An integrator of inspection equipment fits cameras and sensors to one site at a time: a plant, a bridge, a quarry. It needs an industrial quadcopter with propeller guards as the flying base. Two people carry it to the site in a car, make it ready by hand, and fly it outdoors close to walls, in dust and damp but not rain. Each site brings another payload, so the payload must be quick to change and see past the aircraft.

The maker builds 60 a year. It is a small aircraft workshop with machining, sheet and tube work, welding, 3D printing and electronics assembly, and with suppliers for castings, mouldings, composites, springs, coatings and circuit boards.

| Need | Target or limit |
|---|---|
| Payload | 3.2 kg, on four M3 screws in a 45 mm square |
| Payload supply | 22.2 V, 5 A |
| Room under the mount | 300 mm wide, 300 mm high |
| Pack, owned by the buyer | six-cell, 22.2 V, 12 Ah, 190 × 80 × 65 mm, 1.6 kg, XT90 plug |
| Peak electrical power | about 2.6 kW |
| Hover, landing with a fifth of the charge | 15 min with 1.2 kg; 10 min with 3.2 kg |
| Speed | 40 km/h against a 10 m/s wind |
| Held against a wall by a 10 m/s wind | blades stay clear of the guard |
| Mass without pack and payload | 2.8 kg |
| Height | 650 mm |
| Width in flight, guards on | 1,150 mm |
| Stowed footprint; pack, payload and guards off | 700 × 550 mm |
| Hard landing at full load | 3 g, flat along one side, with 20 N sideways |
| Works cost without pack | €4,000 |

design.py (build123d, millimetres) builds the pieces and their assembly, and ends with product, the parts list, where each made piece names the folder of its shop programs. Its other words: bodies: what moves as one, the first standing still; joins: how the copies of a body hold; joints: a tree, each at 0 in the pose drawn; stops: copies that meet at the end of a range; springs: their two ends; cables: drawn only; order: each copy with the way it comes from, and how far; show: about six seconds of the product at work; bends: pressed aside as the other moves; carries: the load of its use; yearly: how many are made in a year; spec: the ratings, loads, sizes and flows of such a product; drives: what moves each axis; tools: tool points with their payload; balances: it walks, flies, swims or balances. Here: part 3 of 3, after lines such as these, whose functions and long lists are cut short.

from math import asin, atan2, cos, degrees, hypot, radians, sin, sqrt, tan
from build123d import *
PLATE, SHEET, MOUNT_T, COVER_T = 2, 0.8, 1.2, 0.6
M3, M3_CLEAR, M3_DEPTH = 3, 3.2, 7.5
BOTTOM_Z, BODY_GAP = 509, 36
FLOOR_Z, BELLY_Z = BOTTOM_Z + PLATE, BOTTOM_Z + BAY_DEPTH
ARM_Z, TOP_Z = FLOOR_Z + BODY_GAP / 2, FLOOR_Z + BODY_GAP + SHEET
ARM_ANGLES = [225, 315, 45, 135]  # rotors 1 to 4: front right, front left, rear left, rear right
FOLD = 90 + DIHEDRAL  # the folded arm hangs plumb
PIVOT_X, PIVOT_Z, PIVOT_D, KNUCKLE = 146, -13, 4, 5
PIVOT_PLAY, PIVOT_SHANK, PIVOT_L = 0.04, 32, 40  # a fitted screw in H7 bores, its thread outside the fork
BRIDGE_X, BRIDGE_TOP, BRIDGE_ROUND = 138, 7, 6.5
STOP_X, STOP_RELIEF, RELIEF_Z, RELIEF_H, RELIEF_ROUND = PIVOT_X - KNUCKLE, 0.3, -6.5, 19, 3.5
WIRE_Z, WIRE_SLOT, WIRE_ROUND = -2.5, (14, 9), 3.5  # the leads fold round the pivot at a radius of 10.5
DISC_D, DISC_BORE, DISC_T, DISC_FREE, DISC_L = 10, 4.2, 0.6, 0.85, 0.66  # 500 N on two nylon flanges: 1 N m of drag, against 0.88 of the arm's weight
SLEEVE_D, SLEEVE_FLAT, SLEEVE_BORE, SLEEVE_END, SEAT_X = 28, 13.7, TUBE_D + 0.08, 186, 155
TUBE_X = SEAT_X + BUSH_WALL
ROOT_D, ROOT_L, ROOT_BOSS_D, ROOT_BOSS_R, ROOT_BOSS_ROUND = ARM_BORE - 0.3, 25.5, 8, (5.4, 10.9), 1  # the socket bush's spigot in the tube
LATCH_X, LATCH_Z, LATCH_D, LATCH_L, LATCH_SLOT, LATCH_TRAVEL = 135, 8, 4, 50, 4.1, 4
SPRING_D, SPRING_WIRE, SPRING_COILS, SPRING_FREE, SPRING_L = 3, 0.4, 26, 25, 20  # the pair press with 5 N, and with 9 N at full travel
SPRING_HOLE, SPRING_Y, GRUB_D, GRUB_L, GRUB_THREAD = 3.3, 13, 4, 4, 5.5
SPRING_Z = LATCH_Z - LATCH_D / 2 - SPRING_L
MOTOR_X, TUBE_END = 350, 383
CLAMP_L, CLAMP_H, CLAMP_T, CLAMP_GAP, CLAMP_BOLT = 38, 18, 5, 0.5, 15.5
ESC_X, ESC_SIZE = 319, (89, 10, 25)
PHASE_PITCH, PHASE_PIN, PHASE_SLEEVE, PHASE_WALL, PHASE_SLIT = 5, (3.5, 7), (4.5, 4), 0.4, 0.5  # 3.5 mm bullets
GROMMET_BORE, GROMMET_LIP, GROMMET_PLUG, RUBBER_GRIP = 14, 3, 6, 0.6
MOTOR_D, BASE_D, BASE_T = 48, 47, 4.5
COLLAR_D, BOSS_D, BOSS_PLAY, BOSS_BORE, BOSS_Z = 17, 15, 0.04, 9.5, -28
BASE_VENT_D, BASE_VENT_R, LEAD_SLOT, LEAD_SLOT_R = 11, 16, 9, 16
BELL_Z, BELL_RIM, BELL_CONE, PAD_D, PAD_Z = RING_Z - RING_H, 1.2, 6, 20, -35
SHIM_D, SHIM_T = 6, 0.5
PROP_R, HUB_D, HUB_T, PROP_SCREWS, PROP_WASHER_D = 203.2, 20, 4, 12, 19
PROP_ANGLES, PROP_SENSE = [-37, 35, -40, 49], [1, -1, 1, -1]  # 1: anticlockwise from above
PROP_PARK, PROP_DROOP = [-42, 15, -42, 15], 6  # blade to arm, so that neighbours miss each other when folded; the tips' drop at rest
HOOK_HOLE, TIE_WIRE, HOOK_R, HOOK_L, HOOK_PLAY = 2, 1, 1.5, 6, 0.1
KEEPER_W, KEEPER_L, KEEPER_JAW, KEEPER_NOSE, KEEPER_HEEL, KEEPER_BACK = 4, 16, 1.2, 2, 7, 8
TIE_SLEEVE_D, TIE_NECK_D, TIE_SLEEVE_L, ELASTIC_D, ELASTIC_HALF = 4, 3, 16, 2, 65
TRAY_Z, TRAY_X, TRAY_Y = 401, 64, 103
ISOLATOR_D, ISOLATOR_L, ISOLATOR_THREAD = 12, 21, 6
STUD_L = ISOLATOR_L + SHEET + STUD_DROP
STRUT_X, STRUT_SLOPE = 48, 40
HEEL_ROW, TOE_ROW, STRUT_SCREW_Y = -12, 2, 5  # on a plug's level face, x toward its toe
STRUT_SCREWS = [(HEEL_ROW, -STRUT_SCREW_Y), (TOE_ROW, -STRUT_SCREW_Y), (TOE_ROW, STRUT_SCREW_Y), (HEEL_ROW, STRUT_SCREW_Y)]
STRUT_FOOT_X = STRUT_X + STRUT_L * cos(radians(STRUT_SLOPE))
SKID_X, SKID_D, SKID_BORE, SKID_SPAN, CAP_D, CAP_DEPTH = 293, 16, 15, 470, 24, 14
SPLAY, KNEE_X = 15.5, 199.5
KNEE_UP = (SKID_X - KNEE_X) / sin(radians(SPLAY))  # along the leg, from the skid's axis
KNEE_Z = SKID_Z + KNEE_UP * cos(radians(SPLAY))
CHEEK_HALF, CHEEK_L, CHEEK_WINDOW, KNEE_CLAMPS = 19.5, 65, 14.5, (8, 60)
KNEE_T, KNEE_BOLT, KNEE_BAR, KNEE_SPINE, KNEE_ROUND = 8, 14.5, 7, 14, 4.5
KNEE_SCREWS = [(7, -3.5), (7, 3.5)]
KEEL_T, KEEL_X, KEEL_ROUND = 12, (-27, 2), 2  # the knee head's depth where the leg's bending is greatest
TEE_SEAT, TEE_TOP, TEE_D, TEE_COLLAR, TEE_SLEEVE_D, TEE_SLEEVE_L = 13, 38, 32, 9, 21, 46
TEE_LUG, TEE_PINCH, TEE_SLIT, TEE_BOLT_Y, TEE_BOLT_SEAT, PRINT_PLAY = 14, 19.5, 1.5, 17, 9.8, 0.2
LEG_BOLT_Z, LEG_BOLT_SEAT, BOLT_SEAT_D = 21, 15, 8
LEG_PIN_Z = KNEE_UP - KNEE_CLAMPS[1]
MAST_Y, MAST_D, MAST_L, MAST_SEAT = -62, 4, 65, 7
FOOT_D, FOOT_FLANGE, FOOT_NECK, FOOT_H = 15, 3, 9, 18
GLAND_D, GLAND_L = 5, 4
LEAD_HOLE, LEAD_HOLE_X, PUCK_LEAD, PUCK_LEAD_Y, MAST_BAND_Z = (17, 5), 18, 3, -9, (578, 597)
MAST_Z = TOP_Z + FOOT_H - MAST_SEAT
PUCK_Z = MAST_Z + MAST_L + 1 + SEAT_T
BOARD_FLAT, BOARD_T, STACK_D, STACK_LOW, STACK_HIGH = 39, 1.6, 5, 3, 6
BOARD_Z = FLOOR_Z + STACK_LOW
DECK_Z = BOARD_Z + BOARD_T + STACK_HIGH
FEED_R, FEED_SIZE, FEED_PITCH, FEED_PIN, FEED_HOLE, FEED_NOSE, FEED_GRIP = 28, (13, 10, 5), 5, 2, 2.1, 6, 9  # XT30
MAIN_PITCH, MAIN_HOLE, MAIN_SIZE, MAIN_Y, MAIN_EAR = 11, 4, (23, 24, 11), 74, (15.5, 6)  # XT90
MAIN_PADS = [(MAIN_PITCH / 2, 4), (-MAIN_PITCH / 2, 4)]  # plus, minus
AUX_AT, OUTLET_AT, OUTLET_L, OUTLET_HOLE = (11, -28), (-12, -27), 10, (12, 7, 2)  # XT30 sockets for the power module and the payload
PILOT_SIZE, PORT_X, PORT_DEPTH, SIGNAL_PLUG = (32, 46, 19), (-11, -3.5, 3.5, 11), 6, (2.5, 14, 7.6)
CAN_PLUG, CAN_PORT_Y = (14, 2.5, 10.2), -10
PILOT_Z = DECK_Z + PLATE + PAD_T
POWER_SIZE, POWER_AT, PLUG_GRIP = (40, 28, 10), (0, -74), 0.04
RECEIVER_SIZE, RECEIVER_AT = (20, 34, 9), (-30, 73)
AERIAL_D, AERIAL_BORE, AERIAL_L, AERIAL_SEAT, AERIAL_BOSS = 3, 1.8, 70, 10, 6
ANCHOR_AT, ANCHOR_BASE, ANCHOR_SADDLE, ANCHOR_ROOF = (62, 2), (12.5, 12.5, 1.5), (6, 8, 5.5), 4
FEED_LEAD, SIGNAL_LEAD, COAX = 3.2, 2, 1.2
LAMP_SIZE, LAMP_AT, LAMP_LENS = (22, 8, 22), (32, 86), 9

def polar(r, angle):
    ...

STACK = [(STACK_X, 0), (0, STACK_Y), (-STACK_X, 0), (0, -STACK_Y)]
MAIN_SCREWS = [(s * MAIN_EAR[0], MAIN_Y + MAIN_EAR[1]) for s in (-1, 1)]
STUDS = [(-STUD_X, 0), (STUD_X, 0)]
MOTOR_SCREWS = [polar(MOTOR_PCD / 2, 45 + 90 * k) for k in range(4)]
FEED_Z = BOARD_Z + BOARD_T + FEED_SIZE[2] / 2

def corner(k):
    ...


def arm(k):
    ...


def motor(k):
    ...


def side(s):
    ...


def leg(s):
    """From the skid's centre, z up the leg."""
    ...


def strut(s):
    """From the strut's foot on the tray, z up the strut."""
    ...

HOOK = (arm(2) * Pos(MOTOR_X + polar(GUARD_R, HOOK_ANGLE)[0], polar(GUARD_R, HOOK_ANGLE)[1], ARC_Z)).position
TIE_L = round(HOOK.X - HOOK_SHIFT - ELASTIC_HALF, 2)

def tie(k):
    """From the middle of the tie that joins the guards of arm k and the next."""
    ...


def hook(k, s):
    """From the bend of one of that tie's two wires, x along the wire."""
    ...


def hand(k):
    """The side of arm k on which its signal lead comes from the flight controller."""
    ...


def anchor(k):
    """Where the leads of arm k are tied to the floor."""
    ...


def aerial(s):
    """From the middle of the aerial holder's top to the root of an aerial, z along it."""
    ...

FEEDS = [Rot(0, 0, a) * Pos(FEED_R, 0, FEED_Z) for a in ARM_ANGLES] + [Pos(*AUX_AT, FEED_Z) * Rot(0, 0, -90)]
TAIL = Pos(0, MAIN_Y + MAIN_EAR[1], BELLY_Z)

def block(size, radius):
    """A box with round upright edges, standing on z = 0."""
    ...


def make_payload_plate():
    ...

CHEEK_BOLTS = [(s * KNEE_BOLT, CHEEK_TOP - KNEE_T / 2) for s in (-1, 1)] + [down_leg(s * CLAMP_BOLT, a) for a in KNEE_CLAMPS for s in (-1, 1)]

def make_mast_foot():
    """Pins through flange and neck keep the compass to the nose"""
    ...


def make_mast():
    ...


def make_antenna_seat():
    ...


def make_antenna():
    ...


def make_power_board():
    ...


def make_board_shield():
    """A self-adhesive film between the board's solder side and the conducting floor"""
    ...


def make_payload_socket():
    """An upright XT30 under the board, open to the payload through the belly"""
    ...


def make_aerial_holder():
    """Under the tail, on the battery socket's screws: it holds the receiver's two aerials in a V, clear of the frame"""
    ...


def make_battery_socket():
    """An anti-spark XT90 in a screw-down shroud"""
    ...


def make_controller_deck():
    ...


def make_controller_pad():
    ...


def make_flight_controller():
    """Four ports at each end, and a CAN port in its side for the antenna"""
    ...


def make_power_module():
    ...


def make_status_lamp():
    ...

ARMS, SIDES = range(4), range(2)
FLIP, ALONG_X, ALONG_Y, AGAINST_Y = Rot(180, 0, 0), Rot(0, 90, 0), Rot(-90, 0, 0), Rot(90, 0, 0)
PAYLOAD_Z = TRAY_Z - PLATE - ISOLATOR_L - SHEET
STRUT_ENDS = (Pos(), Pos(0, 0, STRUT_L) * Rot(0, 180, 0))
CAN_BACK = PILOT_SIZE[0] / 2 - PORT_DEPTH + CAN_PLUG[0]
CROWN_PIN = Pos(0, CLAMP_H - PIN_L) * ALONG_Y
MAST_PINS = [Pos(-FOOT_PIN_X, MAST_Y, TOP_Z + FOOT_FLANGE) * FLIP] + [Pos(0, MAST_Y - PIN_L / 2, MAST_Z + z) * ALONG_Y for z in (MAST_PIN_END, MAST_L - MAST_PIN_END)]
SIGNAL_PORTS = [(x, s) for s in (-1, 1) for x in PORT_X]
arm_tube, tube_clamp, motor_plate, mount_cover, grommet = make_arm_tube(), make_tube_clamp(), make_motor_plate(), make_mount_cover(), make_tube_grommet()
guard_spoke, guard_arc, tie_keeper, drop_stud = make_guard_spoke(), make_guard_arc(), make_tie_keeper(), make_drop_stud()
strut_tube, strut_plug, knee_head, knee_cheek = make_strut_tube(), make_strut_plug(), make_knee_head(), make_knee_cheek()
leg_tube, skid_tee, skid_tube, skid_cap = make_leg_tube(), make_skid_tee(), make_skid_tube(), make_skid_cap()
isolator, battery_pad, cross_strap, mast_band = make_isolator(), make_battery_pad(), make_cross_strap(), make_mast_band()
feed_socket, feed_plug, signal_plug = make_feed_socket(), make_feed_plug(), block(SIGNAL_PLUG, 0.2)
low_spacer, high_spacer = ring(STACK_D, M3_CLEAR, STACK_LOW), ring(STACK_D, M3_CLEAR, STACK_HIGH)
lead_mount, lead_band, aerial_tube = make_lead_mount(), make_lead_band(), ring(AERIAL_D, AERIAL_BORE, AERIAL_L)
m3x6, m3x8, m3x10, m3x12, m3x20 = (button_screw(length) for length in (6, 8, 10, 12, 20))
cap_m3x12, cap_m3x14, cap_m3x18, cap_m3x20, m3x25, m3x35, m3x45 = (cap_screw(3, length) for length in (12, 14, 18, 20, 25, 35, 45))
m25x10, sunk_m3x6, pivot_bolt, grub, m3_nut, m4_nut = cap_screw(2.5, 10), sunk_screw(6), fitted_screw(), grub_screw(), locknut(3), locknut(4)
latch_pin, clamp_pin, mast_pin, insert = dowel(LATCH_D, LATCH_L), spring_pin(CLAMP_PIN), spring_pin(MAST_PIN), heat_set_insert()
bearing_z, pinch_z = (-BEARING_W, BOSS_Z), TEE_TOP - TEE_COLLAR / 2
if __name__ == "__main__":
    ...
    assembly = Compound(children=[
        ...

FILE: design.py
        Pos(0, 0, PAYLOAD_Z) * make_payload_plate(),  # Payload plate-1
        *[Pos(x, y, TRAY_Z - PLATE - STUD_L) * drop_stud for x, y in STUDS],  # Drop stud
        *[Pos(x, y, TRAY_Z) * m3x8 for x, y in STUDS],  # Stud screw
        *[strut(s) * strut_tube for s in SIDES],  # Strut tube
        *[strut(s) * end * strut_plug for s in SIDES for end in STRUT_ENDS],  # Strut plug
        *[side(s) * Pos(STRUT_X - x, y, FLOOR_Z) * m3x8 for s in SIDES for x, y in STRUT_SCREWS],  # Upper strut screw
        *[side(s) * Pos(STRUT_FOOT_X + TOE_ROW, t * STRUT_SCREW_Y, TRAY_Z - SHEET - KEEL_T) * FLIP * cap_m3x18 for s in SIDES for t in (-1, 1)],  # Lower strut screw
        *[side(s) * Pos(STRUT_FOOT_X + HEEL_ROW, t * STRUT_SCREW_Y, TRAY_Z - SHEET - KNEE_T) * FLIP * cap_m3x14 for s in SIDES for t in (-1, 1)],  # Heel screw
        *[side(s) * Pos(KNEE_X, 0, TRAY_Z - SHEET - KNEE_T / 2) * knee_head for s in SIDES],  # Knee head
        *[side(s) * Pos(KNEE_X + x, y, TRAY_Z) * m3x6 for s in SIDES for x, y in KNEE_SCREWS],  # Knee screw
        *[side(s) * Pos(KNEE_X, y, KNEE_Z) * AGAINST_Y * knee_cheek for s in SIDES for y in (-CLAMP_H, CLAMP_H + PLATE)],  # Knee cheek
        *[side(s) * leg(0) * Pos(0, 0, KNEE_UP - a) * side(half) * tube_clamp for s in SIDES for half in (1, 0) for a in KNEE_CLAMPS],  # Tube clamp
        *[side(s) * leg(0) * Pos(0, 0, LEG_PIN_Z) * side(1) * CROWN_PIN * clamp_pin for s in SIDES],  # Clamp pin
        *[side(s) * Pos(KNEE_X + x, -CLAMP_H - PLATE, KNEE_Z + z) * AGAINST_Y * m3x45 for s in SIDES for x, z in CHEEK_BOLTS],  # Knee bolt
        *[side(s) * Pos(KNEE_X + x, CLAMP_H + PLATE, KNEE_Z + z) * ALONG_Y * m3_nut for s in SIDES for x, z in CHEEK_BOLTS],  # Knee nut
        *[side(s) * leg(0) * Pos(0, 0, TEE_SEAT) * leg_tube for s in SIDES],  # Leg tube
        *[leg(s) * skid_tee for s in SIDES],  # Skid tee
        *[leg(s) * ALONG_Y * skid_tube for s in SIDES],  # Skid tube
        *[leg(s) * way * Pos(0, 0, (SKID_SPAN - CAP_D) / 2) * skid_cap for s in SIDES for way in (AGAINST_Y, ALONG_Y)],  # Skid cap
        *[leg(s) * Pos(0, TEE_PINCH, pinch_z) * side(s) * ALONG_X * Pos(0, 0, TEE_LUG / 2) * cap_m3x20 for s in SIDES],  # Tee screw
        *[leg(s) * Pos(0, TEE_BOLT_Y, 0) * side(s) * ALONG_X * Pos(0, 0, TEE_BOLT_SEAT) * m3x25 for s in SIDES],  # Skid bolt
        *[leg(s) * Pos(0, -LEG_BOLT_SEAT, LEG_BOLT_Z) * AGAINST_Y * m3x35 for s in SIDES],  # Leg bolt
        *[leg(s) * Pos(0, LEG_BOLT_SEAT, LEG_BOLT_Z) * ALONG_Y * m3_nut for s in SIDES],  # Leg nut
        *[leg(s) * Pos(0, y, z) * side(1 - s) * ALONG_X * Pos(0, 0, x) * m3_nut for s in SIDES for x, y, z in ((TEE_LUG / 2, TEE_PINCH, pinch_z), (TEE_BOLT_SEAT, TEE_BOLT_Y, 0))],  # Tee nut
        Pos(0, MAST_Y, TOP_Z) * make_mast_foot(),  # Mast foot-1
        Pos(0, MAST_Y, TOP_Z - SHEET) * FLIP * m3x6,  # Mast screw-1
        Pos(0, MAST_Y, MAST_Z) * make_mast(),  # Mast-1
        *[at * mast_pin for at in MAST_PINS],  # Mast pin
        *[Pos(0, MAST_Y, z) * mast_band for z in MAST_BAND_Z],  # Mast band
        Pos(0, MAST_Y, PUCK_Z) * make_antenna_seat(),  # Antenna seat-1
        Pos(0, MAST_Y, PUCK_Z) * make_antenna(),  # Antenna-1
        *[Pos(x, y, BELLY_Z) * FLIP * m3x20 for x, y in STACK],  # Stack bolt
        Pos(0, 0, FLOOR_Z) * make_board_shield(),  # Board shield-1
        *[Pos(x, y, FLOOR_Z) * low_spacer for x, y in STACK],  # Board spacer
        Pos(0, 0, BOARD_Z) * make_power_board(),  # Power board-1
        *[at * feed_socket for at in FEEDS],  # Feed socket
        *[at * Pos(FEED_SIZE[0], 0) * feed_plug for at in FEEDS],  # Feed plug
        Pos(*OUTLET_AT, BOARD_Z) * make_payload_socket(),  # Payload socket-1
        *[anchor(k) * lead_mount for k in ARMS],  # Lead mount
        *[anchor(k) * side(k % 2) * lead_band for k in ARMS],  # Lead band
        *[Pos(x, y, BOARD_Z + BOARD_T) * high_spacer for x, y in STACK],  # Deck spacer
        Pos(0, 0, DECK_Z) * make_controller_deck(),  # Controller deck-1
        *[Pos(x, y, DECK_Z + PLATE) * m3_nut for x, y in STACK],  # Stack nut
        Pos(0, 0, DECK_Z + PLATE) * make_controller_pad(),  # Controller pad-1
        Pos(0, 0, PILOT_Z) * make_flight_controller(),  # Flight controller-1
        *[Pos(x, s * (PILOT_SIZE[1] / 2 - PORT_DEPTH + SIGNAL_PLUG[1] / 2), PILOT_Z + (PILOT_SIZE[2] - SIGNAL_PLUG[2]) / 2) * signal_plug for x, s in SIGNAL_PORTS],  # Signal plug
        Pos(*POWER_AT, FLOOR_Z) * make_power_module(),  # Power module-1
        Pos(CAN_BACK - CAN_PLUG[0] / 2, CAN_PORT_Y, PILOT_Z + (PILOT_SIZE[2] - CAN_PLUG[2]) / 2) * block(CAN_PLUG, 0.2),  # Antenna plug-1
        Pos(*RECEIVER_AT, FLOOR_Z) * block(RECEIVER_SIZE, 2),  # Receiver-1
        Pos(*LAMP_AT, FLOOR_Z) * make_status_lamp(),  # Status lamp-1
        Pos(0, MAIN_Y, FLOOR_Z) * make_battery_socket(),  # Battery socket-1
        TAIL * make_aerial_holder(),  # Aerial holder-1
        *[TAIL * aerial(s) * aerial_tube for s in SIDES],  # Aerial tube
        *[Pos(x, y, BELLY_Z - PLATE) * FLIP * m3x8 for x, y in MAIN_SCREWS],  # Socket screw
    ])


# ---------------------------------------------------------------- product

CARBON, LAMINATE, ALUMINIUM, AIRFRAME = "#1d1f1e plastic", "phenolic laminate", "aluminium 6061-T6", "aluminium 7075-T6"
BLACK, RED = "#1b1b1d anodised aluminium", "#a51c1c anodised aluminium"


def made(name, material, finish, **more):
    return {name: {"folder": name.lower().replace(" ", "_"), "material": material, "finish": finish, **more}}


def bought(name, what, finish, material, grams, **more):
    return {name: {"bought": what, "finish": finish, "material": material, "grams": grams, **more}}


def standard(what, *names, finish="blackened steel"):
    return {name: {"bought": what, "finish": finish} for name in names}


def tapped(start, end, d=M3, pitch=0.5):
    return {"male": False, "d": d, "pitch": pitch, "from": start, "to": end}


ESC = "speed controller 40 A 6S, sensorless, with heat sink"
MOTOR = "brushless outrunner motor 41 x 16, 18 slots, 24 poles, 400 rpm/V, 20.5 A, 30 A peak, balanced, on two 694ZZ bearings"
pieces = {}
for entry in [
    *[made(name, AIRFRAME, BLACK) for name in ("Top plate", "Bottom plate", "Side wall", "Battery tray", "Payload plate", "Motor plate", "Mount cover",
                                               "Knee cheek", "Guard spoke", "Guard arc", "Arm tube", "Strut tube", "Leg tube", "Skid tube")],
    *[made(name, LAMINATE, CARBON) for name in ("Controller deck", "Propeller washer")],
    *[made(name, "ABS", "black plastic") for name in ("Front wall", "Rear wall")],
    *[made(name, "PA12", "black plastic") for name in ("Skid tee", "Antenna seat", "Aerial holder", "Hinge bush", "Socket bush")],
    *[made(name, "foam", "dark grey foam") for name in ("Battery pad", "Controller pad")],
    *[made(name, AIRFRAME, BLACK) for name in ("Cage post", "Knee head")],
    *[made(name, ALUMINIUM, BLACK) for name in ("Guard post", "Drop stud", "Tube clamp", "Strut plug")],
    made("Tie sleeve", "aluminium 6061-T4", BLACK),
    made("Body spacer", AIRFRAME, RED),
    made("Latch knob", ALUMINIUM, RED),
    made("Mast", "aluminium 7075-T6", BLACK),
    *[made(name, "aluminium 7075-T6", "aluminium") for name in ("Hinge block", "Arm socket")],
    made("Catch", "aluminium 7075-T6", RED),
    made("Mast foot", ALUMINIUM, "aluminium"),
    made("Drag pad", "stainless steel 303", "stainless steel"),
    made("Board shield", "PC", "clear"),
    made("Latch spring", "stainless steel 304", "stainless steel"),
    made("Tie wire", "stainless steel 304", "stainless steel", flexible=True),
    made("Power board", "FR4", "green plastic"),
    bought("Propeller CCW", "carbon propeller 16 x 5.4, anticlockwise", CARBON, "carbon fibre", 27),
    bought("Propeller CW", "carbon propeller 16 x 5.4, clockwise", CARBON, "carbon fibre", 27),
    bought("Motor base", MOTOR, BLACK, "aluminium 7075-T6", 22.8, threads=[tapped([x, y, 0], [x, y, -BASE_T]) for x, y in MOTOR_SCREWS]),
    bought("Stator core", MOTOR, "steel", "electrical steel M270-35A", 64),
    bought("Stator winding", MOTOR, "copper", "copper", 32.5),
    bought("Bearing outer ring", MOTOR, "steel", "bearing steel 100Cr6", 1.3),
    bought("Bearing inner ring", MOTOR, "steel", "bearing steel 100Cr6", 0.5),
    bought("Shim", MOTOR, "steel", "stainless steel 304", 0.06),
    bought("Motor shaft", MOTOR, "stainless steel", "stainless steel 420", 3.9),
    bought("Shaft clip", MOTOR, "blackened steel", "spring steel", 0.1),
    bought("Bell", MOTOR, BLACK, "aluminium 7075-T6", 15.2,
           threads=[tapped([s * PROP_SCREWS / 2, 0, PAD_Z - BELL_Z], [s * PROP_SCREWS / 2, 0, BOSS_Z - SHIM_T - BELL_Z]) for s in (-1, 1)]),
    bought("Flux ring", MOTOR, "black paint", "free-cutting steel 11SMnPb30", 28.7),
    bought("Magnet ring", MOTOR, "nickel", "neodymium", 25.2),
    bought("Latch pin", "hardened dowel pin ISO 8734 4 x 50", "stainless steel", "stainless steel 420", 4.9),
    bought("Pivot bolt", "fitted socket screw, shank 4 x 32, M4 x 8", "stainless steel", "stainless steel 304", 4.8,
           threads=[{"male": True, "d": PIVOT_D, "pitch": 0.7, "from": [0, 0, -PIVOT_SHANK], "to": [0, 0, -PIVOT_L]}]),
    bought("Pivot bush", "flanged nylon plain bush 4 x 5.5 x 8", "white plastic", "PA6", 0.14),
    bought("Disc spring", f"disc spring {DISC_D} x {DISC_BORE} x {DISC_T}, {DISC_FREE} high when free, 500 N as fitted", "stainless steel", "stainless spring steel 301", 0.3),
    bought("Clamp pin", "slotted spring pin ISO 8752 2.5 x 8", "stainless steel", "stainless spring steel 301", 0.2),
    bought("Mast pin", "slotted spring pin ISO 8752 1.5 x 8", "stainless steel", "stainless spring steel 301", 0.07),
    bought("Upper isolator screw", "countersunk screw DIN 965 M3 x 6", "blackened steel", "bolt steel 23MnB4", 0.4,
           threads=[{"male": True, "d": M3, "pitch": 0.5, "from": [0, 0, -PLATE], "to": [0, 0, -6]}]),
    bought("Speed controller", ESC, "black plastic", "PVC", 27),
    bought("Controller heat sink", ESC, "#1596a0 anodised aluminium", ALUMINIUM, 4),
    bought("Phase plug", "bullet plug 3.5 mm, sleeved, 45 A", "black plastic", "brass C360", 0.5),
    bought("Controller band", "cable tie 3 x 150", "black plastic", "PA6", 0.4, flexible=True),
    bought("Mast band", "cable tie 3 x 60", "black plastic", "PA6", 0.1, flexible=True),
    bought("Tube grommet", "open end grommet for 25 x 23.8 tube", "black rubber", "rubber EPDM", 2.5),
    bought("Lead band", "cable tie 3 x 60", "black plastic", "PA6", 0.1, flexible=True),
    bought("Lead mount", "self-adhesive cable tie mount 12.5 x 12.5", "black plastic", "PA6", 0.45),
    bought("Tie keeper", "nylon snap keeper clip for a right-angle bend in 1 mm wire", "black plastic", "PA6", 0.25, flexible=True),
    bought("Tie elastic", "elastic cord 2 mm, 115 long", "#6b5a4a rubber", "rubber", 0.5),  # drawn stretched, as it pulls with 1.5 N
    bought("Cross strap", "hook-and-loop battery strap 22 x 400", "black fabric", "fabric", 6.5, flexible=True),
    bought("Long strap", "hook-and-loop battery strap 22 x 650", "black fabric", "fabric", 10.5, flexible=True),
    bought("Skid cap", "rubber ball cap 24 for 16 mm tube", "black rubber", "rubber EPDM", 5),
    bought("Isolator", "vibration isolator 12 x 21, M3 female both ends", "#5a1a1e rubber", "rubber NR", 4,
           threads=[tapped([0, 0, 0], [0, 0, ISOLATOR_THREAD]), tapped([0, 0, ISOLATOR_L], [0, 0, ISOLATOR_L - ISOLATOR_THREAD])]),
    bought("Antenna", "satellite receiver and compass puck, CAN, 5 V 0.5 W", "#f6eee2 plastic", "ABS", 27),
    bought("Flight controller", "flight controller with gyros, accelerometers, barometer and CAN port, 5 V 1.5 W", "#c8401e plastic", "ABS", 27),
    bought("Power module", "potted power module 7 to 26 V in, 5 V 3 A out, with pack voltage sensing", "dark grey plastic", "ABS", 28),
    bought("Receiver", "radio receiver 2.4 GHz, 7 channels, 5 V, with two coaxial aerials", "black plastic", "ABS", 8),
    bought("Aerial tube", "aerial tube 3 x 1.8 x 70", "black plastic", "PA6", 0.36),
    bought("Status lamp", "status lamp module 5 V 0.5 W", "dark grey plastic", "PC", 13),
    bought("Signal plug", "signal plug, 3 pins at 2.54, keyed", "black plastic", "PA6", 0.4),
    bought("Antenna plug", "CAN plug, 4 pins at 2.54, keyed", "black plastic", "PA6", 0.5),
    bought("Feed socket", "XT30 board socket, right angle, 15 A, 30 A peak", "yellow plastic", "PA6", 1.5),
    bought("Payload socket", "XT30 board socket, upright, 15 A, 30 A peak", "yellow plastic", "PA6", 1.2),
    bought("Feed plug", "XT30 cable plug, 15 A, 30 A peak", "yellow plastic", "PA6", 1.2),
    bought("Battery socket", "XT90 anti-spark socket, screw-down, 120 A peak", "yellow plastic", "PA6", 11, threads=[tapped([x, MAIN_EAR[1], 0], [x, MAIN_EAR[1], 6]) for x, _ in MAIN_SCREWS]),
    bought("Board spacer", "nylon spacer 5 x 3.2 x 3", "white plastic", "PA6", 0.05),
    bought("Deck spacer", "nylon spacer 5 x 3.2 x 6", "white plastic", "PA6", 0.1),
    # Every screw in a metal thread is set with medium threadlocker; the others have locknuts
    standard("ISO7380 M3x8 thread lock", "Lower spacer screw", "Lower block screw", "Upper post screw", "Lower post screw", "Upper strut screw", "Stud screw", "Upper guard screw"),
    standard("ISO7380 M3x6 thread lock", "Lower isolator screw", "Motor screw", "Upper spacer screw", "Upper block screw", "Lower guard screw", "Knee screw", "Mast screw"),
    standard("ISO7380 M3x8", "Socket screw"),
    standard("ISO7380 M3x10", "Spoke bolt", "Catch screw"),
    standard("ISO7380 M3x12", "Propeller screw"),
    standard("ISO7380 M3x20", "Stack bolt"),
    standard("ISO4762 M3x14", "Heel screw"),
    standard("ISO4762 M3x18", "Lower strut screw"),
    standard("ISO4762 M3x20", "Tee screw"),
    standard("ISO4762 M3x25", "Skid bolt"),
    standard("ISO4762 M3x35", "Leg bolt"),
    standard("ISO4762 M3x45", "Mount bolt", "Knee bolt"),
    standard("ISO10511 M3", "Mount nut", "Spoke nut", "Knee nut", "Leg nut", "Tee nut", "Stack nut"),
    standard("ISO7380 M3x6", "Arm bolt", finish="stainless steel"),
    standard("ISO4762 M3x12", "Lug screw", finish="stainless steel"),
    standard("INSERT M3x4", "Bush insert", finish="brass"),
    standard("ISO10511 M4", "Pivot nut", finish="stainless steel"),
    standard("ISO4762 M2.5x10", "Pinch screw", finish="stainless steel"),
    standard("ISO4026 M4x4", "Spring screw", finish="stainless steel"),
]:
    pieces.update(entry)


def one(name, k=0):
    return f"{name}-{k + 1}"


def some(name, k, count):
    """The copies that belong to the k-th arm or side."""
    return [one(name, k * count + i) for i in range(count)]


def point(frame, x, y, z):
    return [round(v, 3) for v in (frame * Pos(x, y, z)).position]


def way(frame, x, y, z):
    return [round(v, 6) for v in ((frame * Pos(x, y, z)).position - frame.position).normalized()]


def propeller_of(k):
    return one("Propeller CCW" if PROP_SENSE[k] > 0 else "Propeller CW", k // 2)


def park(k):
    """The turn that lays propeller k clear of body, cage, legs and its neighbours, so that its arm can hang down."""
    return (ARM_ANGLES[k] + PROP_PARK[k] * PROP_SENSE[k] - PROP_ANGLES[k] + 90) % 180 - 90


STATOR = {"Motor base": 1, "Stator core": 1, "Stator winding": 1, "Bearing outer ring": 2}
SPINDLE = {"Bearing inner ring": 2, "Shim": 2, "Motor shaft": 1, "Shaft clip": 1, "Bell": 1, "Flux ring": 1, "Magnet ring": 1}
ON_ARM = {"Arm socket": 1, "Pivot bush": 2, "Socket bush": 1, "Catch": 1, "Catch screw": 2, "Pinch screw": 2, "Arm tube": 1, "Bush insert": 2, "Arm bolt": 1, "Lug screw": 1, "Tube grommet": 1,
          "Tube clamp": 4, "Clamp pin": 1, "Motor plate": 1, "Mount cover": 1, "Mount bolt": 4, "Mount nut": 4, "Speed controller": 1, "Controller heat sink": 1, "Phase plug": 3, "Controller band": 2,
          **STATOR, "Motor screw": 4, "Guard spoke": 1, "Spoke bolt": 3, "Spoke nut": 3, "Guard post": 3, "Upper guard screw": 3, "Guard arc": 1, "Lower guard screw": 3}
ON_ROTOR = {**SPINDLE, "Propeller washer": 1, "Propeller screw": 2}
ON_LATCH, ON_TIE = {"Latch pin": 1, "Latch knob": 2}, {"Tie wire": 2, "Tie sleeve": 2, "Tie elastic": 1}
KEEPER_RUN = TIE_L - TIE_SLEEVE_L / 2 - KEEPER_L


def copies_of(members, k):
    return [copy for name, count in members.items() for copy in some(name, k, count)]


bodies, joins, joints, stops, springs, bends, drives = {"frame": ["Bottom plate-1"]}, [], [], [], [], [], []
for k in ARMS:
    n = k + 1
    for body, members in (("arm", ON_ARM), ("rotor", ON_ROTOR), ("latch", ON_LATCH), ("tie", ON_TIE)):
        bodies[f"{body} {n}"] = copies_of(members, k)
    bodies[f"rotor {n}"].append(propeller_of(k))
    tube, socket, fork, pin = one("Arm tube", k), one("Arm socket", k), one("Hinge block", k), one("Latch pin", k)
    joins += [
        [socket, tube, "clamp"], [one("Tube grommet", k), tube, "press"],
        [one("Hinge bush", k), fork, "glue"], *[[bush, socket, "press"] for bush in some("Pivot bush", k, 2)],
        *[[insert, one("Socket bush", k), "press"] for insert in some("Bush insert", k, 2)],  # pressed in hot
        *[[clamp, tube, "clamp"] for clamp in some("Tube clamp", k, 4)], [one("Clamp pin", k), some("Tube clamp", k, 4)[2], "press"],
        *[[band, held, "tie"] for band in some("Controller band", k, 2) for held in (tube, one("Speed controller", k))],
        *[[knob, pin, "glue"] for knob in some("Latch knob", k, 2)],  # retaining compound
        *[[sleeve, held, "crimp"] for sleeve, wire in zip(some("Tie sleeve", k, 2), some("Tie wire", k, 2)) for held in (wire, one("Tie elastic", k))],  # drawn without the pliers' dents
        [one("Lead mount", k), "Bottom plate-1", "glue"], [one("Lead band", k), one("Lead mount", k), "tie"],
        *[[plug, one("Speed controller", k), "press"] for plug in some("Phase plug", k, 3)],  # plugs hold by their sprung contacts, and pull out by hand
    ]
    joints += [
        # The pin, its slots and the catch's sole are greased; the pivot's friction faces stay dry
        {"name": f"latch {n}", "type": "slide", "on": "frame", "moves": f"latch {n}", "at": point(corner(k), LATCH_X, 0, LATCH_Z), "axis": [0, 0, -1], "range": [0, LATCH_TRAVEL]},
        # The pivot's drag holds an arm at any angle. With their guards on all four fold to 80 degrees; to hang plumb together, the guards are off and the pack is out
        {"name": f"fold {n}", "type": "hinge", "on": "frame", "moves": f"arm {n}", "at": point(corner(k), PIVOT_X, 0, PIVOT_Z), "axis": way(corner(k), 0, 1, 0), "range": [0, FOLD],
         "after": {f"latch {n}": LATCH_TRAVEL, f"rotor {n}": park(k)}, "holds_by": [one("Catch", k), pin]},
        {"name": f"rotor {n}", "type": "hinge", "on": f"arm {n}", "moves": f"rotor {n}", "at": point(motor(k), 0, 0, BOSS_Z / 2), "axis": way(motor(k), 0, 0, 1)},
        {"name": f"tie {n}", "type": "slide", "on": f"arm {n}", "moves": f"tie {n}", "at": point(tie(k), HOOK.X, 0, 0), "axis": [0, 0, 1], "range": [0, 2 * HOOK_L], "loose": True,
         "after": {f"keeper {2 * k + s + 1}": KEEPER_BACK for s in SIDES}},
    ]
    stops += [
        *[{"joint": f"latch {n}", "at": end, "between": [pin, fork]} for end in (0, LATCH_TRAVEL)],
        *[{"joint": f"fold {n}", "at": end, "between": [socket, fork]} for end in (0, FOLD)],
    ]
    for s in SIDES:
        name, keeper, wire = f"keeper {2 * k + s + 1}", one("Tie keeper", 2 * k + s), one("Tie wire", 2 * k + s)
        bodies[name] = [keeper]
        joints.append({"name": name, "type": "slide", "on": f"tie {n}", "moves": name, "at": point(hook(k, s), KEEPER_L / 2, 0, 0), "axis": way(hook(k, s), 1, 0, 0),
                       "range": [0, KEEPER_RUN], "holds_by": [keeper, wire]})
        stops += [{"joint": name, "at": 0, "between": [keeper, one("Guard arc", (k + 1 - s) % len(ARMS))]}, {"joint": name, "at": KEEPER_RUN, "between": [keeper, one("Tie sleeve", 2 * k + s)]}]
        bends.append([keeper, wire])
    springs += [{"copy": spring, "from": ["frame", point(corner(k), LATCH_X, s * SPRING_Y, SPRING_Z)], "to": [f"latch {n}", point(corner(k), LATCH_X, s * SPRING_Y, SPRING_Z + SPRING_L)]}
                for spring, s in zip(some("Latch spring", k, 2), (-1, 1))]
    # Hovering so takes 0.39 N m; the rated torque gives 1.25 times that weight (a bank of 37 degrees), and the peak 7,200 rpm and 36 N a rotor, 1.8 times
    drives.append({"joint": f"rotor {n}", "by": [one("Stator core", k), one("Magnet ring", k)], "rated": 0.49, "peak": 0.72, "speed": 43200, "brake": False})
for s in SIDES:
    joins += [
        *[[plug, one("Strut tube", s), "glue"] for plug in some("Strut plug", s, 2)],
        *[[clamp, one("Leg tube", s), "clamp"] for clamp in some("Tube clamp", 4 + s, 4)],
        [one("Clamp pin", 4 + s), some("Tube clamp", 4 + s, 4)[1], "press"], [one("Skid tee", s), one("Leg tube", s), "clamp"],
        *[[cap, one("Skid tube", s), "press"] for cap in some("Skid cap", s, 2)],
        [one("Battery pad", s), "Battery tray-1", "glue"], [one("Mast band", s), "Mast-1", "tie"], [one("Aerial tube", s), "Aerial holder-1", "glue"],
    ]
joins += [
    ["Mast-1", "Mast foot-1", "glue"], ["Antenna seat-1", "Mast-1", "glue"],
    ["Mast pin-1", "Mast foot-1", "press"], ["Mast pin-2", "Mast-1", "press"], ["Mast pin-3", "Mast-1", "press"],
    *[[socket, "Power board-1", "solder"] for socket in (*some("Feed socket", 0, len(FEEDS)), "Payload socket-1")], ["Board shield-1", "Bottom plate-1", "glue"],
    # The straps are threaded round the tray and closed on themselves; their overlaps are left out
    *[[band, "Battery tray-1", "tie"] for band in (*some("Cross strap", 0, 2), "Long strap-1")],
    # The avionics sit on double-sided tape, and peel off
    ["Antenna-1", "Antenna seat-1", "glue"], ["Controller pad-1", "Controller deck-1", "glue"], ["Flight controller-1", "Controller pad-1", "glue"],
    *[[unit, "Bottom plate-1", "glue"] for unit in ("Power module-1", "Receiver-1", "Status lamp-1")],
    # Plugged in
    *[[plug, "Flight controller-1", "press"] for plug in (*some("Signal plug", 0, 8), "Antenna plug-1")],
    *[[one("Feed plug", k), one("Feed socket", k), "press"] for k in range(len(FEEDS))],
]

# Supply and signals
#   22.2 V: the 6S pack on the tray -> anti-spark XT90 socket -> two 10 AWG leads -> power board. Hovering takes 22 A at 4.7 kg, 32 A at 6.0 and 49 A at 8.0; 118 A peak
#   22.2 V, 12 A hovering at most and 28 A peak an arm: power board -> XT30 plug -> 14 AWG pair through hinge and tube -> 40 A speed controller, which limits the motor's
#     current to 30 A -> three bullet plugs and phase wires -> stator. The arms have no fuses: one that opened would drop the craft
#   22.2 V, 1 A: power board's 3 A fuse -> XT30 plug -> power module, which also measures the pack
#   22.2 V, 5 A: power board's 7 A fuse -> XT30 socket in the belly, for the payload, which brings its own lead and radio link
#   5 V, 3 A: power module -> flight controller (two leads) -> receiver, status lamp and antenna (a lead each)
#   Position and heading: antenna -> four-core lead (5 V, ground, CAN high and low) down the mast -> flight controller's CAN port
#   Radio: two coaxial aerials in tubes under the tail -> receiver -> flight controller
#   Throttle: flight controller -> one signal lead an arm -> speed controller. The motors are sensorless, and have neither brake nor encoder
#   The pack is not fitted. It is balanced on its charger, and the flight controller warns and then lands at low voltage
#   Stop: the pilot disarms by radio, which cuts all four drives; pulling the XT90 plug cuts the supply
WORLD = Pos()
LOOP_X, LOOP_R, LOOP_IN, LOOP_OUT, SPARE_AT, SPARE_R = 76, 13, 2.5, -6.5, (48, 8), 15  # the service loops of the arms and of the antenna
BOARD_TOP, PORT_Y, PORT_Z = BOARD_Z + BOARD_T, PILOT_SIZE[1] / 2 - PORT_DEPTH + SIGNAL_PLUG[1], PILOT_Z + PILOT_SIZE[2] / 2
OUT, IN, UP, DOWN, FORE, AFT = (1, 0, 0), (-1, 0, 0), (0, 0, 1), (0, 0, -1), (0, -1, 0), (0, 1, 0)


def via(body, frame, at, heading):
    return [body, point(frame, *at), way(frame, *heading)]


def cable(d, colour, *through):
    return {"d": d, "finish": f"{colour} rubber", "through": list(through)}

def through_arm(k, y, end_z):
    """From the tie on the floor, once round a loop that closes from 13 to 10 in radius as the fold draws 17 out of it, through the hinge block's channel,
    over the pivot, through the socket's bush, along the tube and round into the speed controller. y is the lead's place in its row of three."""
    body, lip, low = f"arm {k + 1}", TUBE_END + GROMMET_LIP, FEED_Z - ARM_Z
    turns = [(LOOP_X + polar(LOOP_R, 90 * q - 90)[0], y + hand(k) * (LOOP_IN + (LOOP_OUT - LOOP_IN) * q / 4), low + LOOP_R + polar(LOOP_R, 90 * q - 90)[1]) for q in range(5)]
    return [via("frame", corner(k), (ANCHOR_AT[0], y + hand(k) * ANCHOR_AT[1], low), OUT),
            *[via("frame", corner(k), at, heading) for at, heading in zip(turns, (OUT, UP, IN, DOWN, OUT))],
            via("frame", corner(k), (BRIDGE_X - 11, y, WIRE_Z), OUT), via("frame", corner(k), (STOP_X, y, WIRE_Z), OUT),
            via(body, arm(k), (TUBE_X, y, WIRE_Z), OUT), via(body, arm(k), (SEAT_X + ROOT_L, y, WIRE_Z), OUT),
            via(body, arm(k), (SLEEVE_END + 60, y, end_z), OUT),
            via(body, arm(k), (lip - 80, 0, end_z), OUT), via(body, arm(k), (lip, 0, end_z), OUT), via(body, arm(k), (lip + 17, -CLAMP_L / 2, end_z), FORE)]


cables = []
for k in ARMS:
    body = f"arm {k + 1}"
    for s, colour in ((1, "red"), (-1, "black")):
        row = s * (FEED_LEAD + 0.1) / 2 - hand(k) * SIGNAL_LEAD / 2
        cables.append(cable(FEED_LEAD, colour, via("frame", FEEDS[k], (FEED_SIZE[0] + FEED_GRIP, s * FEED_PITCH / 2, 0), OUT), *through_arm(k, row, s * (FEED_LEAD + 0.2))))
    east, north = (1 if v > 0 else -1 for v in polar(1, ARM_ANGLES[k]))
    cables.append(cable(SIGNAL_LEAD, "orange", via("frame", WORLD, (east * PORT_X[-1], north * PORT_Y, PORT_Z), (0, north, 0)),
                        *through_arm(k, hand(k) * (FEED_LEAD + 0.2), 0)))
    for i in (-1, 0, 1):
        low, middle = -CLAMP_H - MOUNT_T - BASE_T / 2 - 0.3, -CLAMP_L / 2 - ESC_SIZE[1] / 2
        cables.append(cable(2, "black", via(body, arm(k), (MOTOR_X - LEAD_SLOT_R - 1.25, 2.4 * i, low), IN), via(body, arm(k), (ESC_X - 3, 2.4 * i, low), IN),
                            via(body, arm(k), (ESC_X - 19 - 2.4 * i, middle + 8, low + 8 + 2 * i), (0, -1, 1)),
                            via(body, arm(k), (ESC_X - PHASE_SLEEVE[1], middle, PHASE_PITCH * i), OUT)))
for s, colour in ((1, "red"), (-1, "black")):
    cables += [
        cable(5, colour, via("frame", WORLD, (s * MAIN_PITCH / 2, MAIN_Y, FLOOR_Z + MAIN_SIZE[2] / 2), FORE), via("frame", WORLD, (s * MAIN_PITCH / 2, BOARD_FLAT + 6, BOARD_TOP + 2.6), FORE),
              via("frame", WORLD, (s * MAIN_PITCH / 2, MAIN_PADS[0][1], BOARD_TOP + 2.5), FORE)),
        cable(1.6, colour, via("frame", FEEDS[-1], (FEED_SIZE[0] + FEED_GRIP, s * FEED_PITCH / 2, 0), OUT),
              via("frame", WORLD, (AUX_AT[0] + s * FEED_PITCH / 2, POWER_AT[1] + POWER_SIZE[1] / 2, FEED_Z), FORE)),
        cable(2, "black", via("frame", WORLD, (s * PORT_X[2], -PORT_Y, PORT_Z), FORE), via("frame", WORLD, (s * PORT_X[2], POWER_AT[1] + 8, FLOOR_Z + POWER_SIZE[2]), DOWN)),
    ]
for s in SIDES:  # out through the belly's rear window, and into the aerial tubes
    front, lane = RECEIVER_AT[1] - RECEIVER_SIZE[1] / 2, (2 * s - 1) * 1.5
    cables.append(cable(COAX, "grey", via("frame", WORLD, (RECEIVER_AT[0] + 2 - 4 * s, front, FLOOR_Z + 2), FORE), via("frame", WORLD, (RECEIVER_AT[0] + 9, front - 7 - 2 * s, FLOOR_Z + 2), OUT),
                        via("frame", WORLD, (-9, front - 7 - 2 * s, BOTTOM_Z + 1), (1, 0, -1)), via("frame", WORLD, (lane, front + 6, BOTTOM_Z - 3), AFT),
                        via("frame", TAIL * aerial(s), (0, 0, -7), UP), via("frame", TAIL * aerial(s), (0, 0, AERIAL_L - 2), UP)))
lead_y, under_lid = MAST_Y - (MAST_D + PUCK_LEAD) / 2 - 0.1, TOP_Z - SHEET - 6
cables += [
    cable(2, "black", via("frame", WORLD, (PORT_X[1], PORT_Y, PORT_Z), AFT), via("frame", WORLD, (RECEIVER_AT[0] + 4, RECEIVER_AT[1] - 8, FLOOR_Z + RECEIVER_SIZE[2]), DOWN)),
    cable(2, "black", via("frame", WORLD, (PORT_X[2], PORT_Y, PORT_Z), AFT), via("frame", WORLD, (LAMP_AT[0], LAMP_AT[1] - LAMP_SIZE[1] / 2, FLOOR_Z + LAMP_SIZE[2] - 5), AFT)),
    cable(PUCK_LEAD, "black", via("frame", WORLD, (0, MAST_Y + PUCK_LEAD_Y, PUCK_Z - GLAND_L), DOWN), *[via("frame", WORLD, (0, lead_y, z), DOWN) for z in (MAST_BAND_Z[1] + 2, MAST_BAND_Z[0])],
          via("frame", WORLD, (FOOT_NECK / 2 + 1.5, MAST_Y - 4.5, TOP_Z + 15), (1, 0, -1.3)), via("frame", WORLD, (LEAD_HOLE_X - 3, MAST_Y, TOP_Z - 1), (1, 0, -3)),
          via("frame", WORLD, (LEAD_HOLE_X + 8, MAST_Y + 12, under_lid - 3), (1, 3, 0)), via("frame", WORLD, (SPARE_AT[0] - SPARE_R, CAN_PORT_Y, under_lid), AFT),
          # a spare turn, so that the lid can be held clear while the plug goes in
          *[via("frame", WORLD, (SPARE_AT[0] + polar(SPARE_R, a)[0], SPARE_AT[1] + polar(SPARE_R, a)[1], under_lid + (PORT_Z - under_lid) * (180 - a) / 180), (*polar(1, a - 90), 0)) for a in (180, 90, 0)],
          via("frame", WORLD, (SPARE_AT[0], CAN_PORT_Y, PORT_Z), IN), via("frame", WORLD, (CAN_BACK, CAN_PORT_Y, PORT_Z), IN)),
]


def put(copies, heading, travel=30, frame=WORLD):
    return {"put": [copies] if isinstance(copies, str) else copies, "from": way(frame, *heading), "travel": travel}


def every(name, count):
    return some(name, 0, count)


def wound(copy, how="tied"):
    return {"put": [copy], "in_place": how}


def group(name, steps, heading, travel, frame=WORLD):
    """Steps done aside, and the step that brings the result in."""
    return [{"group": name, "steps": steps}, put(f"@{name}", heading, travel, frame)]


def motor_steps(k):
    return [{"put": copies_of(STATOR | SPINDLE, k)}, put(one("Motor plate", k), UP, 15, motor(k)), put(some("Motor screw", k, 4), UP, 15, motor(k))]


def pinned(clamp, pin, crown, frame):
    return [{"put": [clamp]}, put(pin, crown, 12, frame)]


def hinge_steps(k):
    at, bushes, discs, knobs = corner(k), some("Pivot bush", k, 2), some("Disc spring", k, 2), some("Latch knob", k, 2)
    liner = [{"put": [one("Socket bush", k)]}, *[put(insert, heading, 10, arm(k)) for insert, heading in zip(some("Bush insert", k, 2), (UP, DOWN))]]
    socket = [{"put": [one("Arm socket", k)]}, put(bushes[0], FORE, 12, arm(k)), put(bushes[1], AFT, 12, arm(k)), *group(f"liner {k + 1}", liner, OUT, 50, arm(k)),
              put(one("Catch", k), UP, 20, arm(k)), put(some("Catch screw", k, 2), UP, 20, arm(k))]
    into_cheek = [[round(length * v, 3) for v in way(at, *heading)] for length, heading in ((8, FORE), (20, OUT))]
    return group(f"hinge {k + 1}", [
        {"put": [one("Hinge block", k)]}, put(one("Hinge bush", k), OUT, 20, at), {"put": [one("Drag pad", k)], "path": into_cheek}, *group(f"socket {k + 1}", socket, UP, 45, at),
        put(one("Pivot bolt", k), FORE, 45, at), put(discs[0], AFT, 15, at), put(discs[1], AFT, 15, at), put(one("Pivot nut", k), AFT, 15, at),
        put(one("Latch pin", k), FORE, 50, at), put(knobs[0], FORE, 12, at), put(knobs[1], AFT, 12, at), put(some("Latch spring", k, 2), DOWN, 30), put(some("Spring screw", k, 2), DOWN, 15),
    ], UP, 30)


def arm_steps(k):
    """The mount is stacked on its four bolts with the cover down; its pin locates the tube."""
    at, clamps = arm(k), some("Tube clamp", k, 4)
    steps = [
        {"put": [one("Mount cover", k)]}, put(some("Mount bolt", k, 4), UP, 50, at), *group(f"clamp {k + 1}", pinned(clamps[2], one("Clamp pin", k), UP, at), DOWN, 50, at),
        put(clamps[3], DOWN, 50, at), put(one("Arm tube", k), DOWN, 45, at), put(clamps[:2], DOWN, 30, at), *group(f"motor {k + 1}", motor_steps(k), DOWN, 30, at),
        put(some("Mount nut", k, 4), DOWN, 40, at), put(one("Tube grommet", k), OUT, 15, at),
        put(one("Guard spoke", k), OUT, 40, at), put(some("Spoke bolt", k, 3), UP, 50, at), put(some("Spoke nut", k, 3), DOWN, 20, at),
        put(some("Guard post", k, 3), DOWN, 15, at), put(some("Upper guard screw", k, 3), UP, 15, at), put(one("Guard arc", k), DOWN, 15, at), put(some("Lower guard screw", k, 3), DOWN, 15, at),
        put([one("Speed controller", k), one("Controller heat sink", k)], FORE, 30, at), *[wound(band) for band in some("Controller band", k, 2)],
        put(some("Phase plug", k, 3), IN, 15, at),
    ]
    return [*group(f"arm {k + 1}", steps, OUT, 45, at), put(one("Arm bolt", k), UP, 15, at), put(some("Pinch screw", k, 2), FORE, 25, at), put(one("Lug screw", k), DOWN, 20, at)]


def strut_steps(s):
    plugs = some("Strut plug", s, 2)
    steps = [{"put": [one("Strut tube", s)]}, put(plugs[0], DOWN, 50, strut(s)), put(plugs[1], UP, 50, strut(s))]
    return [*group(f"strut {s + 1}", steps, DOWN, 30), put(some("Upper strut screw", s, 4), UP, 15)]


def leg_steps(s):
    at, cheeks, clamps, caps, nuts = side(s), some("Knee cheek", s, 2), some("Tube clamp", 4 + s, 4), some("Skid cap", s, 2), some("Tee nut", s, 2)
    outward, inward = (OUT, IN) if s == 0 else (IN, OUT)
    return [
        put(one("Knee head", s), DOWN, 20), put(some("Lower strut screw", s, 2) + some("Heel screw", s, 2), DOWN, 25), put(some("Knee screw", s, 2), UP, 15),
        put(cheeks[0], FORE, 30, at), put(some("Knee bolt", s, 6), FORE, 50, at),
        put(clamps[0], AFT, 50, at), *group(f"clamp {5 + s}", pinned(clamps[1], one("Clamp pin", 4 + s), FORE, at), AFT, 50, at),
        put(one("Leg tube", s), AFT, 50, at), put(clamps[2:], AFT, 40, at), put(cheeks[1], AFT, 30, at), put(some("Knee nut", s, 6), AFT, 15, at),
        put(one("Skid tee", s), DOWN, 35, leg(s)), put(one("Leg bolt", s), FORE, 45), put(one("Leg nut", s), AFT, 15),
        put(one("Skid tube", s), FORE, 270), put([one("Tee screw", s), one("Skid bolt", s)], outward, 35, leg(s)), put(nuts, inward, 15, leg(s)),
        put(caps[0], FORE, 25), put(caps[1], AFT, 25),
    ]


def tie_steps(k):
    steps = []
    for s in SIDES:
        at, i = hook(k, s), 2 * k + s
        steps += [put(one("Tie wire", i), UP, 15), put(one("Tie keeper", i), OUT, TIE_L + 10, at), put(one("Tie sleeve", i), OUT, 20, at)]
    return [*steps, wound(one("Tie elastic", k), "threaded")]


board_steps = [{"put": ["Power board-1"]}, put(every("Feed socket", len(FEEDS)), UP, 10), put("Payload socket-1", DOWN, 10)]
tray_steps = [{"put": ["Battery tray-1"]}, put(every("Isolator", 4), DOWN), put(every("Upper isolator screw", 4), UP), put(every("Battery pad", 2), UP),
              put("Payload plate-1", DOWN), put(every("Lower isolator screw", 4), DOWN), put(every("Drop stud", 2), DOWN), put(every("Stud screw", 2), UP)]
lid_steps = [{"put": ["Top plate-1"]}, *group("foot", pinned("Mast foot-1", "Mast pin-1", DOWN, WORLD), UP, 10), put("Mast screw-1", DOWN, 15), put("Mast-1", UP, 15), put("Mast pin-2", FORE, 15),
             put("Antenna seat-1", UP, 15), put("Mast pin-3", FORE, 15), put("Antenna-1", UP, 10), *[wound(band) for band in every("Mast band", 2)]]
# An arm's leads are threaded, plugs first, through the socket's bush before its tube goes on. The antenna is plugged in with the lid held over the body
order = [
    {"put": ["Bottom plate-1"]}, put("Board shield-1", UP), put(every("Lead mount", 4), UP), put(every("Body spacer", 6), UP), put(every("Lower spacer screw", 6), DOWN),
    *[step for k in ARMS for step in (*hinge_steps(k), put(some("Lower block screw", k, 4), DOWN))],
    put(every("Stack bolt", 4), DOWN), put("Battery socket-1", UP), put("Aerial holder-1", DOWN), put(every("Socket screw", 2), DOWN),
    *[step for s in SIDES for step in strut_steps(s)], put(every("Cage post", 4), DOWN), put(every("Upper post screw", 4), UP),
    put(every("Board spacer", 4), UP), *group("board", board_steps, UP, 45), put(every("Deck spacer", 4), UP), put("Controller deck-1", UP), put(every("Stack nut", 4), UP),
    *group("tray", tray_steps, DOWN, 30), put(every("Lower post screw", 4), DOWN),
    *[step for s in SIDES for step in leg_steps(s)],
    *[step for k in ARMS for step in arm_steps(k)],
    *[put(one("Feed plug", k), OUT, 8, at) for k, at in enumerate(FEEDS)], *[wound(band) for band in every("Lead band", 4)],
    put("Controller pad-1", UP), put("Flight controller-1", UP), put(some("Signal plug", 0, 4), FORE, 12), put(some("Signal plug", 1, 4), AFT, 12),
    put(["Power module-1", "Receiver-1", "Status lamp-1"], UP, 45), *[put(one("Aerial tube", s), UP, 15, aerial(s)) for s in SIDES],
    put(["Front wall-1", "Rear wall-1", *every("Side wall", 2)], UP, 45), put("Antenna plug-1", OUT, 12),
    *group("lid", lid_steps, UP, 20), put(every("Upper block screw", 16) + every("Upper spacer screw", 6), UP),
    *[step for k in ARMS for step in (put(propeller_of(k), DOWN, 30, arm(k)), put(one("Propeller washer", k), DOWN, 30, arm(k)), put(some("Propeller screw", k, 2), DOWN, 20, arm(k)))],
    *[wound(band, "threaded") for band in (*every("Cross strap", 2), "Long strap-1")],
    *[step for k in ARMS for step in tie_steps(k)],
]


def on_all(joint, value, count=len(ARMS)):
    return {f"{joint} {k + 1}": value(k) if callable(value) else value for k in range(count)}


product = {
    "name": "Four-rotor work drone with propeller guards",
    "yearly": 60,
    "pieces": pieces,
    "bodies": bodies,
    "joins": joins,
    "joints": joints,
    "stops": stops,
    "springs": springs,
    "bends": bends,
    "drives": drives,
    "tools": [{"on": "Payload plate-1", "at": [0, 0, PAYLOAD_Z], "payload_kg": 3.2}],
    "balances": True,
    "cables": cables,
    "order": order,
    "show": [
        {"move": on_all("rotor", lambda k: park(k) + 1800 * PROP_SENSE[k]), "seconds": 3.5, "steady": True},
        {"move": on_all("keeper", KEEPER_BACK, 2 * len(ARMS)), "seconds": 0.2},
        {"move": on_all("tie", HOOK_L) | on_all("latch", LATCH_TRAVEL), "seconds": 0.3},
        {"move": on_all("fold", 72), "seconds": 1.1},
        {"move": on_all("fold", 0), "seconds": 1},
        {"move": on_all("latch", 0) | on_all("tie", 0), "seconds": 0.3},
        {"move": on_all("keeper", 0, 2 * len(ARMS)), "seconds": 0.2},
    ],
    "carries": [{"on": ["Payload plate-1"], "newtons": 32}, {"on": ["Battery tray-1"], "newtons": 16}],
    "spec": {"size": [None, None, 650], "grams": 2800, "volts": 22.2, "watts": 2600},
}
